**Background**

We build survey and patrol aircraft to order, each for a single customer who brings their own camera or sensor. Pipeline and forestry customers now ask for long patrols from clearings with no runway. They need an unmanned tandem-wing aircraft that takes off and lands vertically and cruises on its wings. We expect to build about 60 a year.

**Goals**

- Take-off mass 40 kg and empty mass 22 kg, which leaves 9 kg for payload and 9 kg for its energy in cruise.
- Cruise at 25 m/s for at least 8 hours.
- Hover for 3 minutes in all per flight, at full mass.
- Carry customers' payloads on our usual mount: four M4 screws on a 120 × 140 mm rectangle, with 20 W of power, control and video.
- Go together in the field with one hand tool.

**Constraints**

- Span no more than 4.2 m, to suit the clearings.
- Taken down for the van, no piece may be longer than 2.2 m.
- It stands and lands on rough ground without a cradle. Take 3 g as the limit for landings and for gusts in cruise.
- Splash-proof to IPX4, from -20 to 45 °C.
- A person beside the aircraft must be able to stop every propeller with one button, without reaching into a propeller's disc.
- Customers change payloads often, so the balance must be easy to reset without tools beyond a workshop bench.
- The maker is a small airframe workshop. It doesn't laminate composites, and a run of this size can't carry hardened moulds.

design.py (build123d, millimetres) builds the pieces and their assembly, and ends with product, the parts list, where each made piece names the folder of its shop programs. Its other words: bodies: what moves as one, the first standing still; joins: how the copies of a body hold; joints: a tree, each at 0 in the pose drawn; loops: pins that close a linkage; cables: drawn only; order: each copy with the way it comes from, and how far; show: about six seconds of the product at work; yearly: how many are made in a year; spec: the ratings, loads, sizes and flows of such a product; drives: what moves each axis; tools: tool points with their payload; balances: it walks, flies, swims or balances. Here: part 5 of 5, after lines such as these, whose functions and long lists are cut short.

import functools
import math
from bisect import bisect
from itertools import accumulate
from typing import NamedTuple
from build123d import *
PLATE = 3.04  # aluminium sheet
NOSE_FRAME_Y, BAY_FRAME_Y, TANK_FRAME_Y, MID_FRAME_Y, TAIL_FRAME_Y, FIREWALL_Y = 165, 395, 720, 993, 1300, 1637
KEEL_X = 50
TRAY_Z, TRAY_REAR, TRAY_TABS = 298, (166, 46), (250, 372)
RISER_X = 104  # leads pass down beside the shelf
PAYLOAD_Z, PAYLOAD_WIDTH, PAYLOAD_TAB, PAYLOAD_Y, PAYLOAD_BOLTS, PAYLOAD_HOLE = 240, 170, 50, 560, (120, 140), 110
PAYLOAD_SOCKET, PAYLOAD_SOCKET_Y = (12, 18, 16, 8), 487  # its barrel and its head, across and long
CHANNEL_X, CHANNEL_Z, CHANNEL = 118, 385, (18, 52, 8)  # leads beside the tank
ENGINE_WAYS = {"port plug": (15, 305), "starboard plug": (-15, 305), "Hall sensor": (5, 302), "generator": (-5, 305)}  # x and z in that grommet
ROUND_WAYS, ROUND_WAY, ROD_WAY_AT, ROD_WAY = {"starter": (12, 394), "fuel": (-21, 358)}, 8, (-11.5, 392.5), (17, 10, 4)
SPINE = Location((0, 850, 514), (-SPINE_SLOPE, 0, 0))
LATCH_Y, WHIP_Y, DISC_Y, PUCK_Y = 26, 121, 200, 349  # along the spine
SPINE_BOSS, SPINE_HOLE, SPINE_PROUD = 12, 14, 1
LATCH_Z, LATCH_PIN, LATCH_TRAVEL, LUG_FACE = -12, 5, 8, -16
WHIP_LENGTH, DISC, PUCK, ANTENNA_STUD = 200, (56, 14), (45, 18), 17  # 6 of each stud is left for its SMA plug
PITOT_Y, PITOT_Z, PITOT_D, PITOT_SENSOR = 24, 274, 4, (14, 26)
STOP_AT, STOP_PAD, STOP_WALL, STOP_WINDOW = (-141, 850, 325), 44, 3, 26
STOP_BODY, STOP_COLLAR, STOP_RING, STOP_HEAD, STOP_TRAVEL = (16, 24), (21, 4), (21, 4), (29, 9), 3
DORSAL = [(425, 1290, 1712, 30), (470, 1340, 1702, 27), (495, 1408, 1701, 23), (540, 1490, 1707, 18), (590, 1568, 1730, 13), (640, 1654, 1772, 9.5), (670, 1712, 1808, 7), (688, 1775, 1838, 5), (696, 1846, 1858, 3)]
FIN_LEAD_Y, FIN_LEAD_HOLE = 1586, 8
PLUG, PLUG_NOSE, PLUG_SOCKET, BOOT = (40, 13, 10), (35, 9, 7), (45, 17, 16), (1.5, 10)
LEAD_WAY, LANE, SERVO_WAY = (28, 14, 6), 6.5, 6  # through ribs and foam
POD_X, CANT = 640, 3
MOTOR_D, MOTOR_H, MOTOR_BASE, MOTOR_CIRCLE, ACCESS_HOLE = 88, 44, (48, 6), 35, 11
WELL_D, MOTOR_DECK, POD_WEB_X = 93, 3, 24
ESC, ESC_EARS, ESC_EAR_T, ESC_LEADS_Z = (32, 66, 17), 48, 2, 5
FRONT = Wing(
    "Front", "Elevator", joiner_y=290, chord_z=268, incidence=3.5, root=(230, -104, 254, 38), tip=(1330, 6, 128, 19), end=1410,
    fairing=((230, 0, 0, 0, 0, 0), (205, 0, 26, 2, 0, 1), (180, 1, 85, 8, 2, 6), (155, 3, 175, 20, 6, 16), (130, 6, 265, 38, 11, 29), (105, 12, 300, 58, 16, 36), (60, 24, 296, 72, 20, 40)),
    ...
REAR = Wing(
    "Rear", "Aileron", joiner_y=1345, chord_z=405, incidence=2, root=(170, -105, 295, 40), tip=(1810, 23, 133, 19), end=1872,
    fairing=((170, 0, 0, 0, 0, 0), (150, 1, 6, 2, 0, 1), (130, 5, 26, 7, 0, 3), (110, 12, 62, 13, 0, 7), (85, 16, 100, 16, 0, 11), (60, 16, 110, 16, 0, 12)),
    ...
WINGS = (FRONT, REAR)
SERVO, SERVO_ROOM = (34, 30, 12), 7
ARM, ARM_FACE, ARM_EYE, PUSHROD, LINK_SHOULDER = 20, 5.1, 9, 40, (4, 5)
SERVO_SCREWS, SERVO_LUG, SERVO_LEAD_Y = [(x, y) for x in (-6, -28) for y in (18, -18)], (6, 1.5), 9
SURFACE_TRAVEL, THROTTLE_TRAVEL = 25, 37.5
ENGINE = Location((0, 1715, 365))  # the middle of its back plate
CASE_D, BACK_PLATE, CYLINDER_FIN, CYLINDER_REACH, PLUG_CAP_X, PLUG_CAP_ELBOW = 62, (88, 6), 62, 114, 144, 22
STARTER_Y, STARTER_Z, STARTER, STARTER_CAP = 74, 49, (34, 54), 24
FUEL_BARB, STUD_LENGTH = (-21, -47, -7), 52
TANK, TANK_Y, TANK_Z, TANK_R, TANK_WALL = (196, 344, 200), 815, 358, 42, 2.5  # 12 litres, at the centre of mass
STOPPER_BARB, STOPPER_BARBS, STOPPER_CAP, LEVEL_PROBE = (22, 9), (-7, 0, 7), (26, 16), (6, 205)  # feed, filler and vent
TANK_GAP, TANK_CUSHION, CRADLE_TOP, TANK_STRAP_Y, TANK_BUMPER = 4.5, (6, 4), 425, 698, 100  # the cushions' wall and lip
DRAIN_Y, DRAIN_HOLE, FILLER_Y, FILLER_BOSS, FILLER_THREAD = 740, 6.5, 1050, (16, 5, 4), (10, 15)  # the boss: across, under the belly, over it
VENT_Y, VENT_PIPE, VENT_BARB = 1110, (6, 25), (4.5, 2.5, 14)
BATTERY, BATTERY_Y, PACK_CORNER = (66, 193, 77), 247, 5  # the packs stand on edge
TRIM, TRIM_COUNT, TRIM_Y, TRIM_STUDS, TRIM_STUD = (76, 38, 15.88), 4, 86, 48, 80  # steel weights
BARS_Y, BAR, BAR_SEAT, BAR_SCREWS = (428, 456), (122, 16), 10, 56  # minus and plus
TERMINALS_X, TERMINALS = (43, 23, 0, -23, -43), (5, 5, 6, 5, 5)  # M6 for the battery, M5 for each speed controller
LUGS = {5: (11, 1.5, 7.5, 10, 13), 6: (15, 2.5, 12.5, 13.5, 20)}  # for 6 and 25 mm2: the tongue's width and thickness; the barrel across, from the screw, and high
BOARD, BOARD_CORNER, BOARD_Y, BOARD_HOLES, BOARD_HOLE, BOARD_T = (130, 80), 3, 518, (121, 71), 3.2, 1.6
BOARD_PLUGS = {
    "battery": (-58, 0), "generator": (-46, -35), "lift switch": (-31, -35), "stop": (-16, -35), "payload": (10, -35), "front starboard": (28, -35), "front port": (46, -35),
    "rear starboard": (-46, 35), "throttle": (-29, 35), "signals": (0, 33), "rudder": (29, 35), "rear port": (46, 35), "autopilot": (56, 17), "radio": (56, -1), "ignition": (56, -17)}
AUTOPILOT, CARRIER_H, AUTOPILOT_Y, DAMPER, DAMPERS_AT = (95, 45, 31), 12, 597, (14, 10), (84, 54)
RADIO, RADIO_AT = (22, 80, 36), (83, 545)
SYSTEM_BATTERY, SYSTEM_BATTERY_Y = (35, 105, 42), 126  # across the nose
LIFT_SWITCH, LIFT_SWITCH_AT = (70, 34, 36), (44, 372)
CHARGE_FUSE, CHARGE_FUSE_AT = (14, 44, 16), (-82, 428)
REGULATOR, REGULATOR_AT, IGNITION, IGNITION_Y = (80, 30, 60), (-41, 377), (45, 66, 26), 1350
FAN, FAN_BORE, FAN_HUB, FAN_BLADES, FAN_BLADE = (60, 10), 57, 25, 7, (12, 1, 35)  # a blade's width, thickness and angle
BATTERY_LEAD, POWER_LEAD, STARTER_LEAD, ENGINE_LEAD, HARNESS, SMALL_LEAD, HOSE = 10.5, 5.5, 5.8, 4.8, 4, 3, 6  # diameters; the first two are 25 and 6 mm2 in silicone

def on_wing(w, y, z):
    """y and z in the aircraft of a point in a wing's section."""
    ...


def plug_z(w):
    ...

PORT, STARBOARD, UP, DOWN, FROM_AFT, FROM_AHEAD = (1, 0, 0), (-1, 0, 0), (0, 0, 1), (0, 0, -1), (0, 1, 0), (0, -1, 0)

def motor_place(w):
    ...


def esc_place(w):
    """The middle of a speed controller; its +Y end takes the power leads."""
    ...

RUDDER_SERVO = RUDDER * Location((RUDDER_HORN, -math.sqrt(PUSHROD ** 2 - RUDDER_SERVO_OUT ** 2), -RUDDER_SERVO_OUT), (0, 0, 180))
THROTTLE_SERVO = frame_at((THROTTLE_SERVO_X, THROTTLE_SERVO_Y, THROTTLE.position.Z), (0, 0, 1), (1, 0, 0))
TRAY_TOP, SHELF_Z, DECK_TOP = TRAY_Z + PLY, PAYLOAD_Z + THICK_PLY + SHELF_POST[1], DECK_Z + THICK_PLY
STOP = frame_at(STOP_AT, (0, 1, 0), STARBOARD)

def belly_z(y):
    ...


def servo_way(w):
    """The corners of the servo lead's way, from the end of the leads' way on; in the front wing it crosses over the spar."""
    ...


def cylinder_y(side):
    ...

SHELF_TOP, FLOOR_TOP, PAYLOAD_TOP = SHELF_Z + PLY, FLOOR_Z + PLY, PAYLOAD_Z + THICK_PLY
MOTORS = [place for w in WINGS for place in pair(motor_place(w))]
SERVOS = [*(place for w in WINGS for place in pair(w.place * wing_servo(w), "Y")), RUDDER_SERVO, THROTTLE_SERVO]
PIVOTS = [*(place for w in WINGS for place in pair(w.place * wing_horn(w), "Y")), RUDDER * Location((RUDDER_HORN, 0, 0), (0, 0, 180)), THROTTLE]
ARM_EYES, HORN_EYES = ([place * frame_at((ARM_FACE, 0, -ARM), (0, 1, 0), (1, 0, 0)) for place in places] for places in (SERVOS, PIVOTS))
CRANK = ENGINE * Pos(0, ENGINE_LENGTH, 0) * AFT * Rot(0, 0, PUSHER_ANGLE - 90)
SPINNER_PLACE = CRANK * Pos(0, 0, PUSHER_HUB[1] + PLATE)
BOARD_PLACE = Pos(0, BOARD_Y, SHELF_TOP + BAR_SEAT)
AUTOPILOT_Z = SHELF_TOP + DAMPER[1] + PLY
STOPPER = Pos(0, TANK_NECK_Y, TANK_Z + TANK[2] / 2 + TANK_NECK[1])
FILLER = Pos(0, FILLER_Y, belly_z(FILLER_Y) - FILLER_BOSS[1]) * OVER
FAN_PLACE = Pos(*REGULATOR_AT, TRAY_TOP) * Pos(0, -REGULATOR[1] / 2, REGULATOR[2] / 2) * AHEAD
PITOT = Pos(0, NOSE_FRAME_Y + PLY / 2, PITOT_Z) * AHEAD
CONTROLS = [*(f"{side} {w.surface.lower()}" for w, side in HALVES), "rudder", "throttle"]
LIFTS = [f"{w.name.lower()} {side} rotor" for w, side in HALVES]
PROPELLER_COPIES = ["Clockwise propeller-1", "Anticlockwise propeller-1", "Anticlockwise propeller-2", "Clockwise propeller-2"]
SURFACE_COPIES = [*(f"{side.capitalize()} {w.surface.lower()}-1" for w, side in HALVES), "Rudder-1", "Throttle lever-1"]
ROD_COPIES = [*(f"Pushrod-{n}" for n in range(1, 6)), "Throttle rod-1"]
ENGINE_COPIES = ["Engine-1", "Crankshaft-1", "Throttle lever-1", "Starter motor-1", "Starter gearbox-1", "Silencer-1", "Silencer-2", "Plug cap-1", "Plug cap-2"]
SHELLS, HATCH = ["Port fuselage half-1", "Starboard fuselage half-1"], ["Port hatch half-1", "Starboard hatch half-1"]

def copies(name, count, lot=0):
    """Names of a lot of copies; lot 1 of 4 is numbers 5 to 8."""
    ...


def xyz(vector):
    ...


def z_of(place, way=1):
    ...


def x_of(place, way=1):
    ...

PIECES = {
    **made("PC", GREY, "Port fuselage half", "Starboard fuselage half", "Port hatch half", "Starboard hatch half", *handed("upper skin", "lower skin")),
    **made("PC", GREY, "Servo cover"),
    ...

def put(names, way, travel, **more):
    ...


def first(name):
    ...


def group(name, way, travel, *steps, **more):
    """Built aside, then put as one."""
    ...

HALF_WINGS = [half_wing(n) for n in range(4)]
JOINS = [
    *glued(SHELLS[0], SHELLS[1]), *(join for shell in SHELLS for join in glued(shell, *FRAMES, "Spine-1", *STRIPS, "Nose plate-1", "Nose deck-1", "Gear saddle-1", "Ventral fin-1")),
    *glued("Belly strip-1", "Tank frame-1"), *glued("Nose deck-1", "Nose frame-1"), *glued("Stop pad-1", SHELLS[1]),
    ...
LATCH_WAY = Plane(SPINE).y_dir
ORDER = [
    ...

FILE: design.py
    *group("avionics", UP, 200,
           first("Avionics shelf-1"), put("Tank bumper-1", FROM_AFT, 15), put(["Power tray-1", "Radio-1", "Charge fuse-1", *copies("Gel damper", 4)], UP, 30),
           *(step for lot, bar in enumerate(copies("Bus bar", 2)) for step in group(f"bus bar {lot + 1}", UP, 30, first(bar), put([*copies("Terminal nut", 4, lot), *copies("Main nut", 1, lot)], DOWN, 10))),
           put(copies("Bar screw", 4), UP, 20), put("Power board-1", UP, 30), put(copies("Board screw", 4), UP, 20), put("Autopilot plate-1", UP, 30), put("Autopilot-1", UP, 30)),
    put(copies("Shelf screw", 4), UP, 30), *(put([*copies(branch, 8), *copies(main, 2)], UP, 30) for branch, main in (("Cable lug", "Main lug"), ("Spring washer", "Main washer"), ("Terminal screw", "Main screw"))),
    put(["Generator controller-1", "Controller fan-1"], UP, 200), put("Lift switch-1", UP, 200),
    *(put(weight, UP, 100) for weight in copies("Trim weight", TRIM_COUNT)), put(copies("Trim washer", 2), UP, 30), put(copies("Trim nut", 2), UP, 30),
    put("Lift battery-1", UP, 200), put("Lift battery-2", UP, 200), put("System battery-1", UP, 200), {"put": [*copies("Battery strap", 2), "Short strap-1"], "in_place": "tied"},
    *group("hatch", UP, 120,
           first(HATCH[0]), put("Hatch tape-1", DOWN, 30), put(["Front hatch arch-1", "Rear hatch arch-1", "Hatch nose block-1", "Hatch lug-1"], STARBOARD, 150), put(HATCH[1], STARBOARD, 150),
           aside={"Latch pin-1": xyz(LATCH_WAY * LATCH_TRAVEL)}),
    put("Hatch screw-1", UP, 30),
    *(step for half in HALF_WINGS for step in half["propeller"]),
    put("Pusher propeller-1", FROM_AFT, 60), put("Pusher plate-1", FROM_AFT, 40), put(copies("Pusher screw", 4), FROM_AFT, 45), put("Spinner-1", FROM_AFT, 30),
    put("Spinner set screw-1", x_of(SPINNER_PLACE), 25)]

BODIES, JOINTS, LOOPS, DRIVES = {"airframe": []}, [], [], []


def hinge(name, on, names, place, axis, travel=None):
    BODIES[name] = names
    JOINTS.append({"name": name, "type": "hinge", "on": on, "moves": name, "at": xyz(place.position), "axis": axis, **({"range": [-travel, travel]} if travel else {})})


for n, name in enumerate(LIFTS):
    hinge(name, "airframe", [f"Lift rotor-{n + 1}", PROPELLER_COPIES[n], f"Propeller plate-{n + 1}", *copies("Propeller screw", 4, n)], MOTORS[n] * Pos(0, 0, -MOTOR_H / 2), z_of(MOTORS[n]))
    DRIVES.append({"joint": name, "by": [f"Lift stator-{n + 1}", f"Lift rotor-{n + 1}"], "rated": 3.6, "peak": 6.5, "speed": 33900})
hinge("pusher", "airframe", ["Crankshaft-1", "Pusher propeller-1", "Pusher plate-1", "Spinner-1", "Spinner set screw-1", *copies("Pusher screw", 4)], CRANK * Pos(0, 0, -60), list(FROM_AFT))
DRIVES.append({"joint": "pusher", "by": ["Engine-1", "Crankshaft-1"], "rated": 4, "peak": 4.5, "speed": 45000})
# Arm, rod and horn make a parallelogram. The controller limits the servo; rod and surface only follow, and are listed with a degree to spare
for n, name in enumerate(CONTROLS):
    travel, axis = THROTTLE_TRAVEL if name == "throttle" else SURFACE_TRAVEL, x_of(SERVOS[n])
    hinge(f"{name} servo", "airframe", [f"Servo arm-{n + 1}", f"Link screw-{n + 1}"], SERVOS[n], axis, travel)
    hinge(f"{name} rod", f"{name} servo", [ROD_COPIES[n]], ARM_EYES[n] * Pos(0, 0, LINK_SHOULDER[1] / 2), axis, travel + 1)
    hinge(name, "airframe", [SURFACE_COPIES[n], f"Link screw-{n + 7}", *[f"Horn-{n + 1}"] * (n < 5), *copies("Hinge bush", 4, n) * (n < 4)], PIVOTS[n], axis, travel + 1)
    LOOPS.append({"between": [f"{name} rod", name], "at": xyz((HORN_EYES[n] * Pos(0, 0, LINK_SHOULDER[1] / 2)).position), "axis": axis})
    DRIVES.append({"joint": f"{name} servo", "by": [f"Servo-{n + 1}", f"Servo arm-{n + 1}"], "rated": 0.75, "peak": 1.5, "speed": 400})  # an aileron asks 0.4 at 40 m/s
BODIES["latch"] = ["Latch pin-1"]
JOINTS.append({"name": "latch", "type": "slide", "on": "airframe", "moves": "latch", "at": xyz((SPINE * Pos(0, LATCH_Y, LATCH_Z)).position), "axis": xyz(LATCH_WAY), "range": [0, LATCH_TRAVEL]})
BODIES["stop"] = ["Stop button-1"]
JOINTS.append({"name": "stop", "type": "slide", "on": "airframe", "moves": "stop", "at": list(STOP_AT), "axis": list(PORT), "range": [0, STOP_TRAVEL], "holds_by": ["Stop switch-1", "Stop button-1"]})

# ---------------------------------------------------------------- cables
RED, BLACK, WHITE, YELLOW = "red rubber", "black rubber", "white rubber", "yellow rubber"
CABLE_BEND = 3.3  # diameters
WING_LEADS = ((POWER_LEAD, BLACK), (POWER_LEAD, RED), (HARNESS, WHITE))
PACK_TOP, BAY_TOP = TRAY_TOP + BATTERY[2], SHELF_TOP + 50
CROSSING_Y, CROSSING_Z = BOARD_Y - 20, SHELF_TOP + 28  # the front starboard harness, over the board and under the other leads


def lead(d, finish, *corners, side=1):
    """A cable along straight runs with a round bend at each corner; side -1 mirrors it to starboard."""
    points = [Vector(side * x, y, z) for x, y, z in corners]
    ways = [(b - a).normalized() for a, b in zip(points, points[1:])]
    through = [(points[0], ways[0])]
    for corner, u, v in zip(points[1:], ways, ways[1:]):
        reach = CABLE_BEND * d * math.tan(math.radians(u.get_angle(v)) / 2)
        through += [(corner - u * reach, u), (corner + v * reach, v)]
    return {"d": d, "finish": finish, "through": [["airframe", xyz(at), xyz(way)] for at, way in (*through, (points[-1], ways[-1]))]}


def within(place, *points):
    return [tuple((place * Pos(*point)).position) for point in points]


def rising(point, z):
    """From a terminal straight up."""
    return [point, (*point[:2], z)]


def terminal(bar, k):
    *_, reach, height = LUGS[TERMINALS[k]]
    return TERMINALS_X[k], BARS_Y[bar] + (2 * bar - 1) * reach, SHELF_TOP + BAR_SEAT + PLATE + height


def board_plug(name):
    return within(BOARD_PLACE, (*BOARD_PLUGS[name], BOARD_T))[0]


def beside_tank(x, z):
    return [(x, TANK_FRAME_Y - 45, z), (x, MID_FRAME_Y + 40, z)]


def root_leads(w, side):
    """From the bus bars and the board to a wing's socket. The front starboard harness has its plug on the board's port half, and crosses behind the other plugs."""
    plug_x, plug_y, plug_top = board_plug(f"{w.name.lower()} {'port' if side > 0 else 'starboard'}")
    for k, (d, finish) in enumerate(WING_LEADS):
        start = terminal(k, WINGS.index(w)) if k < 2 else (side * plug_x, plug_y, plug_top)
        y, z = on_wing(w, w.plug_y + (8 - 8 * k) * (1 if w is FRONT else -1), plug_z(w))
        if w is FRONT:
            x, over = KEEL_X + 24 - LANE * k, TRAY_Z - 5.5
            up = rising(start, BAY_TOP - 4) if start[0] > 0 else [*rising(start, CROSSING_Z), (0, CROSSING_Y, CROSSING_Z)]
            way = [*up, (RISER_X, start[1], BAY_TOP - 4), (RISER_X, start[1], over), (x, 345, over), (x, y + 22, over), (x, y, z)]
        else:
            x, lane = KEEL_X + 34 - LANE * k, CHANNEL_Z + 16 - 8 * k
            way = [*rising(start, BAY_TOP + 20 - 7 * k), (CHANNEL_X - 14, 590, BAY_TOP + 20 - 7 * k), *beside_tank(CHANNEL_X - 4, lane), (x, 1260, 382), (x, 1380, 382), (x, y, z)]
        yield lead(d, finish, *way, (w.root[0] - PLUG_SOCKET[2], y, z), side=side)


def wing_leads(w, side):
    """From a wing's plug to its speed controller and its servo, and on to the motor."""
    toward, start, (y, z) = math.copysign(1, w.motor[0] - w.joiner_y), w.root[0] + PLUG[2], w.way
    for k, (d, finish) in enumerate(WING_LEADS):
        x, lane = POD_X + 8 * (1 - k), y + toward * (LANE * k - 10)
        yield lead(d, finish, *within(w.place, (start, lane, z), (x, lane, z)), *within(esc_place(w), *[((x - POD_X) * math.copysign(1, w.esc[0]), ESC[1] / 2 + ahead, ESC_LEADS_Z) for ahead in (12, 0)]), side=side)
    yield lead(SMALL_LEAD, YELLOW, *within(w.place, (start, y + toward * 10, z), *servo_way(w)), side=side)
    back = math.copysign(1, w.esc[0])
    for x in (-7, 0, 7):
        motor = within(motor_place(w), (x, back * (WELL_D / 2 + 2), -3.5), (x, back * math.sqrt((MOTOR_BASE[0] / 2) ** 2 - x * x), -3.5))
        z = max(-5, min((esc_place(w).inverse() * Pos(*motor[0])).position.Z, ESC[2] / 2 - 3))
        yield lead(POWER_LEAD, BLACK, *within(esc_place(w), (x * back, -ESC[1] / 2, z)), *motor, side=side)


def under_spine(y, x, z):
    """From an antenna's stud down, into a lane over the tank, and forward."""
    foot = within(SPINE, (0, y, SPINE_PROUD - ANTENNA_STUD))[0]
    return [*rising(foot, foot[2] - 12), (x, min(foot[1] - 40, MID_FRAME_Y + 15), z), (x, TANK_STRAP_Y - 20, z)]


def over_tank(k, x):
    """From a barb of the stopper aft, through the mid frame."""
    return [*within(STOPPER, *[(STOPPER_BARBS[k], y, STOPPER_BARB[1]) for y in (STOPPER_BARB[0], 45)]), (x, 890, TANK_LANE), (x, MID_FRAME_Y + 10, TANK_LANE)]


def through_firewall(x, z):
    """On the way aft."""
    return [(x, FIREWALL_Y + y, z) for y in (-16, 16)]


def on_engine(*points):
    return within(ENGINE, *points)


def on_carrier(x, y):
    return x, AUTOPILOT_Y + y, AUTOPILOT_Z + CARRIER_H


def on_fuse(end):
    return CHARGE_FUSE_AT[0], CHARGE_FUSE_AT[1] + end * (CHARGE_FUSE[1] / 2 - 5), SHELF_TOP + CHARGE_FUSE[2]


def on_switch(x, y=0):
    return LIFT_SWITCH_AT[0] + x, LIFT_SWITCH_AT[1] + y, TRAY_TOP + LIFT_SWITCH[2]

def on_regulator(x, y):
    return REGULATOR_AT[0] + x, REGULATOR_AT[1] + y, TRAY_TOP + REGULATOR[2]


def on_radio(y):
    return RADIO_AT[0], RADIO_AT[1] + y, SHELF_TOP + RADIO[2]


def to_payload(start, x, y, z, pin):
    """From a plug on the shelf, down beside it, to the payload's socket."""
    low, socket = PAYLOAD_TOP + 22 + abs(pin), (pin, PAYLOAD_SOCKET_Y, PAYLOAD_TOP + PAYLOAD_SOCKET[3])
    return [*rising(start, z), (x, y, z), (x, y, low), *rising(socket, low)[::-1]]


def over(a, b, z):
    """From one terminal over to another."""
    return [*rising(a, z), *rising(b, z)[::-1]]


TANK_LANE, LOW_LANE, PACK_END = TANK_Z + TANK[2] / 2 + 8, ENGINE_WAYS["port plug"][1], BATTERY_Y + BATTERY[1] / 2 - 10
CABLES = [
    *(cable for w in WINGS for side in (1, -1) for cable in (*root_leads(w, side), *wing_leads(w, side))),
    # The lift batteries, their switch and their charging
    lead(BATTERY_LEAD, RED, *over((-44, PACK_END, PACK_TOP), on_switch(22), BAY_TOP + 32)),
    lead(BATTERY_LEAD, RED, *over(on_switch(-22), terminal(1, 2), BAY_TOP + 20)),
    lead(BATTERY_LEAD, BLACK, *over((44, PACK_END - 45, PACK_TOP), (-44, PACK_END - 45, PACK_TOP), BAY_TOP + 26)),
    lead(BATTERY_LEAD, BLACK, *over((44, PACK_END, PACK_TOP), terminal(0, 2), BAY_TOP + 52)),
    lead(HARNESS, RED, *over(on_regulator(-34, 7), on_fuse(-1), BAY_TOP - 12)),
    lead(HARNESS, RED, *over(on_fuse(1), on_switch(30, 10), BAY_TOP + 68)),
    lead(HARNESS, BLACK, *over(on_regulator(34, -3), (30, PACK_END, PACK_TOP), BAY_TOP + 6)),
    *(lead(SMALL_LEAD, WHITE, *over((side * 10, PACK_END, PACK_TOP), on_regulator(18 + 8 * side, -3), BAY_TOP + 2)) for side in (1, -1)),
    lead(SMALL_LEAD, RED, *over(*within(FAN_PLACE, (-22, FAN[0] / 2, FAN[1] / 2)), on_regulator(-32, -2), BAY_TOP - 16)),
    lead(SMALL_LEAD, RED, *over(board_plug("lift switch"), on_switch(0, 12), BAY_TOP + 8)),
    lead(SMALL_LEAD, WHITE, *over(on_switch(8, 12), on_carrier(40, -14), BAY_TOP + 36)),
    # The system battery, the board and the avionics
    lead(HARNESS, RED, *rising((-22, SYSTEM_BATTERY_Y, TRAY_TOP + SYSTEM_BATTERY[2]), PACK_TOP + 6), (-22, PACK_END - 20, PACK_TOP + 6), (-58, BAY_FRAME_Y, BAY_TOP + 4), *rising(board_plug("battery"), BAY_TOP + 4)[::-1]),
    lead(HARNESS, WHITE, *over(on_regulator(-4, 7), board_plug("generator"), BAY_TOP + 12)),
    lead(SMALL_LEAD, WHITE, *over(on_regulator(6, 7), on_carrier(-32, -14), BAY_TOP + 28)),
    lead(HARNESS, WHITE, *over(board_plug("signals"), on_carrier(-24, -14), BAY_TOP)),
    lead(HARNESS, RED, *over(board_plug("autopilot"), on_carrier(24, -14), BAY_TOP - 4)),
    lead(SMALL_LEAD, RED, *over(board_plug("radio"), on_radio(-32), BAY_TOP)),
    lead(SMALL_LEAD, WHITE, *over(on_radio(20), on_carrier(32, -14), BAY_TOP + 2)),
    lead(SMALL_LEAD, RED, *within(STOP, (0, 0, -STOP_BODY[1]), (0, 0, -STOP_BODY[1] - 12)), (-106, 790, 335), *[(-CHANNEL_X, TANK_FRAME_Y + y, CHANNEL_Z - 19) for y in (25, -40)],
         (-RISER_X, 620, BAY_TOP - 2), *rising(board_plug("stop"), BAY_TOP - 2)[::-1]),
    lead(SMALL_LEAD, RED, *to_payload(board_plug("payload"), RISER_X, 497, BAY_TOP - 14, 0)),
    lead(SMALL_LEAD, WHITE, *to_payload(on_radio(-16), RISER_X + 3, RADIO_AT[1] - 16, BAY_TOP - 2, 5)),
    lead(SMALL_LEAD, WHITE, *to_payload(on_carrier(-40, -14), -RISER_X, 560, BAY_TOP - 12, -5)),
    # Sensors and antennas
    lead(SMALL_LEAD, WHITE, *within(PITOT, (0, 0, -PITOT_SENSOR[1])), (0, 225, PITOT_Z), (0, 262, 250), (0, 330, 250), (-20, 385, 285), (-20, 430, 290), (-RISER_X, 590, 300),
         (-RISER_X, 590, BAY_TOP - 12), *rising(on_carrier(-40, 0), BAY_TOP - 12)[::-1]),
    lead(SMALL_LEAD, WHITE, *within(STOPPER, (0, -STOPPER_CAP[0] / 2, STOPPER_BARB[1]), (0, -70, STOPPER_BARB[1])), *rising(on_carrier(-24, 14), 450)[::-1]),
    lead(SMALL_LEAD, BLACK, *under_spine(WHIP_Y, 42, TANK_LANE + 4), *rising(on_radio(32), 440)[::-1]),
    lead(SMALL_LEAD, BLACK, *under_spine(DISC_Y, 32, TANK_LANE), *rising(on_carrier(32, 14), 450)[::-1]),
    lead(SMALL_LEAD, BLACK, *under_spine(PUCK_Y, -40, TANK_LANE), *rising(on_carrier(-36, 14), 450)[::-1]),
    # To the tail
    lead(SMALL_LEAD, RED, *rising(board_plug("ignition"), BAY_TOP + 26), (RISER_X - 8, 610, BAY_TOP + 26), *beside_tank(CHANNEL_X + 4, CHANNEL_Z + 8), (0, 1270, 345), *rising((0, IGNITION_Y, FLOOR_TOP + IGNITION[2]), 345)[::-1]),
    lead(SMALL_LEAD, YELLOW, *rising(board_plug("rudder"), BAY_TOP - 8), (RISER_X + 4, 630, BAY_TOP - 12), *beside_tank(CHANNEL_X + 4, CHANNEL_Z - 8), (14, 1270, 330), (14, 1510, 330), (0, FIN_LEAD_Y, 316),
         (0, FIN_LEAD_Y, 242), *within(RUDDER_SERVO, (-SERVO[0], SERVO_LEAD_Y, 1))),
    lead(SMALL_LEAD, YELLOW, *rising(board_plug("throttle"), BAY_TOP + 8), (RISER_X, 635, BAY_TOP - 2), *beside_tank(CHANNEL_X + 4, CHANNEL_Z), (28, 1270, 335), (34, 1490, 321),
         *within(THROTTLE_SERVO, (-SERVO[0] - 30, SERVO_LEAD_Y, 1), (-SERVO[0], SERVO_LEAD_Y, 1))),
    *(lead(ENGINE_LEAD, BLACK, (side * ENGINE_WAYS["port plug"][0], IGNITION_Y + IGNITION[1] / 2, LOW_LANE), (side * ENGINE_WAYS["port plug"][0], 1675, LOW_LANE), (side * 60, 1708, LOW_LANE),
           *on_engine((side * PLUG_CAP_X, -12, -40), (side * PLUG_CAP_X, -12, 0), (side * PLUG_CAP_X, cylinder_y(side) - PLUG_CAP_ELBOW, 0))) for side in (1, -1)),
    lead(SMALL_LEAD, WHITE, (IGNITION[0] / 2, IGNITION_Y, 296), (36, IGNITION_Y, 296), (32, 1560, 296), *through_firewall(*ENGINE_WAYS["Hall sensor"]), *on_engine((0, 105, -68), (0, 105, -24))),
    lead(ENGINE_LEAD, YELLOW, *rising(on_regulator(-24, 7), BAY_TOP + 36), (-90, 590, BAY_TOP + 36), *beside_tank(-CHANNEL_X - 4, CHANNEL_Z + 4), (-26, 1270, 338), (-30, 1540, 338),
         *through_firewall(*ENGINE_WAYS["generator"]), *on_engine((0, 125, -55), (0, 125, -19))),
    lead(STARTER_LEAD, RED, *rising(on_regulator(-14, 7), BAY_TOP + 46), (-80, 590, BAY_TOP + 46), *beside_tank(-CHANNEL_X - 4, CHANNEL_Z - 6), (-18, 1270, 356), (-6, 1400, 360), (37, 1480, 366), (37, 1585, 380),
         *through_firewall(*ROUND_WAYS["starter"]), *on_engine((8, -20, STARTER_Z), (8, STARTER_Y - STARTER_CAP, STARTER_Z))),
    # Petrol: the vent, the feed and the filler, and inside the tank the pickup and the filler's dip tube, by which it is drained as well
    lead(HOSE, "clear", *over_tank(0, -30), (-30, VENT_Y - 30, TANK_LANE), *rising((0, VENT_Y, belly_z(VENT_Y) + VENT_BARB[2]), 290)[::-1]),
    lead(HOSE, "clear", *over_tank(1, -22), (-22, 1110, TANK_LANE), (-20, 1280, 440), (-20, 1380, 440), (ROUND_WAYS["fuel"][0], 1450, ROUND_WAYS["fuel"][1]), *on_engine(FUEL_BARB)),
    lead(HOSE, "clear", *over_tank(2, -14)[:-1], (-14, MID_FRAME_Y + 35, TANK_LANE), *rising(within(FILLER, (0, 0, -FILLER_THREAD[1] - 10))[0], 290)[::-1]),
    lead(HOSE, "clear", *within(STOPPER, (-4, 4, -10), (-4, 4, -120), (-4, 70, -205), (-4, 150, -208))),
    lead(HOSE, "clear", *within(STOPPER, (4, 4, -10), (4, 4, -210))),
]


def rotors(turns):
    """Diagonal rotors turn the same way."""
    return {name: way * 360 * turns for name, way in zip(LIFTS, (-1, 1, 1, -1))}


def controls(pitch, roll, yaw, throttle):
    return {f"{name} servo": angle for name, angle in zip(CONTROLS, (pitch, -pitch, roll, roll, yaw, throttle))}


product = {
    "name": "Tandem-wing VTOL drone",
    "yearly": 60,
    "pieces": PIECES,
    "bodies": BODIES,
    "joins": JOINS,
    "joints": JOINTS,
    "loops": LOOPS,
    "drives": DRIVES,
    "balances": True,
    # Balance: wings, fairings and hull have their neutral point at y 830. With the bay empty and all four trim weights in, the centre of mass lies at 810; the fuel
    #   lies at 815. One weight comes out for each kilogram of payload. The centre stays between y 770 and 815, 7 % of the mean chord or more ahead of the neutral point.
    "tools": [{"on": "Payload plate-1", "at": [0, PAYLOAD_Y, PAYLOAD_Z], "payload_kg": 9}, {"on": "Fuel tank-1", "at": [0, TANK_Y, TANK_Z], "payload_kg": 9}],
    # Lift rail, 44.4 V, 4 x 40 A in hover and 4 x 105 A for seconds: two 6S batteries in series, the lift switch (250 A, 500 A for 30 s), 25 mm2 on M6 lugs to
    #   the bus bars, then 6 mm2 on M5 lugs, red and black, through each wing plug to the pod's 120 A controller, and three phases of 6 mm2 to its motor.
    #   The generator's controller charges the batteries with 6 A and draws the starter's current through the charge fuse, on the batteries' side of the switch.
    #   It feeds and switches its own fan (12 V, 1 W), by the short lead between them.
    # System rail, 14.8 to 16 V, 3 A in the mean and 12 A with all six servos stalled: the system battery (fuse 15 A) and, behind a diode, the generator's controller (5 A).
    #   On the power board each servo (1.4 A stalled) has a fuse of 3 A, and the payload's socket (20 W) one of 2 A. Three fused converters make 5 V 3 A each:
    #   one for the autopilot, one for the radio and the autopilot's second input, one for the ignition.
    # Stop button: one contact feeds the ignition's converter; the other holds the lift switch on and frees the starter. Pressed, it leaves the bus bars and all
    #   five propellers dead, whatever the autopilot does. It stays pressed while the hatch is off, and is let go last.
    #   Each contact has its own fuse of 2 A, so that a short in the ignition leaves the lift rotors their power.
    # Signals: the autopilot's twelve outputs reach the board by one cable, and leave it in the four wing harnesses (controller and servo), the rudder's
    #   and the throttle's lead, and the start lead. The twelfth switches the ignition, which is off when the signal fails.
    # Sensors, to the autopilot: pitot probe, disc antenna and puck; the lift rail's voltage and current from the lift switch; the engine's speed, the charging current and
    #   the packs' thermistors from the generator's controller; the system rail's voltage from the board; the fuel level from the stopper's probe.
    #   The whip goes to the radio, the crank's Hall sensor to the ignition unit, and the payload's socket to the radio (video) and the autopilot (control).
    "cables": CABLES,
    "order": ORDER,
    "show": [
        {"move": controls(SURFACE_TRAVEL, SURFACE_TRAVEL, SURFACE_TRAVEL, -THROTTLE_TRAVEL), "seconds": 0.6},
        {"move": controls(-SURFACE_TRAVEL, -SURFACE_TRAVEL, -SURFACE_TRAVEL, -THROTTLE_TRAVEL), "seconds": 0.8},
        {"move": {**controls(0, 0, 0, 0), **rotors(3)}, "seconds": 1.6, "steady": True},
        {"move": {**controls(-10, 0, 0, THROTTLE_TRAVEL), **rotors(6), "pusher": 1080}, "seconds": 1.6, "steady": True},
        {"move": {**controls(0, 15, 10, 0), "pusher": 2520}, "seconds": 1.4, "steady": True}],
    "spec": {
        "size": [2 * REAR.end, None, DORSAL[-1][0]],
        "grams": 22000,
        "volts": 44.4, "ip": 4, "celsius": [-20, 45],
        "hot": dict(zip(ENGINE_COPIES, (160, 90, 50, 80, 80, 300, 300, 120, 120)))},  # estimates for an air-cooled engine at full power
}
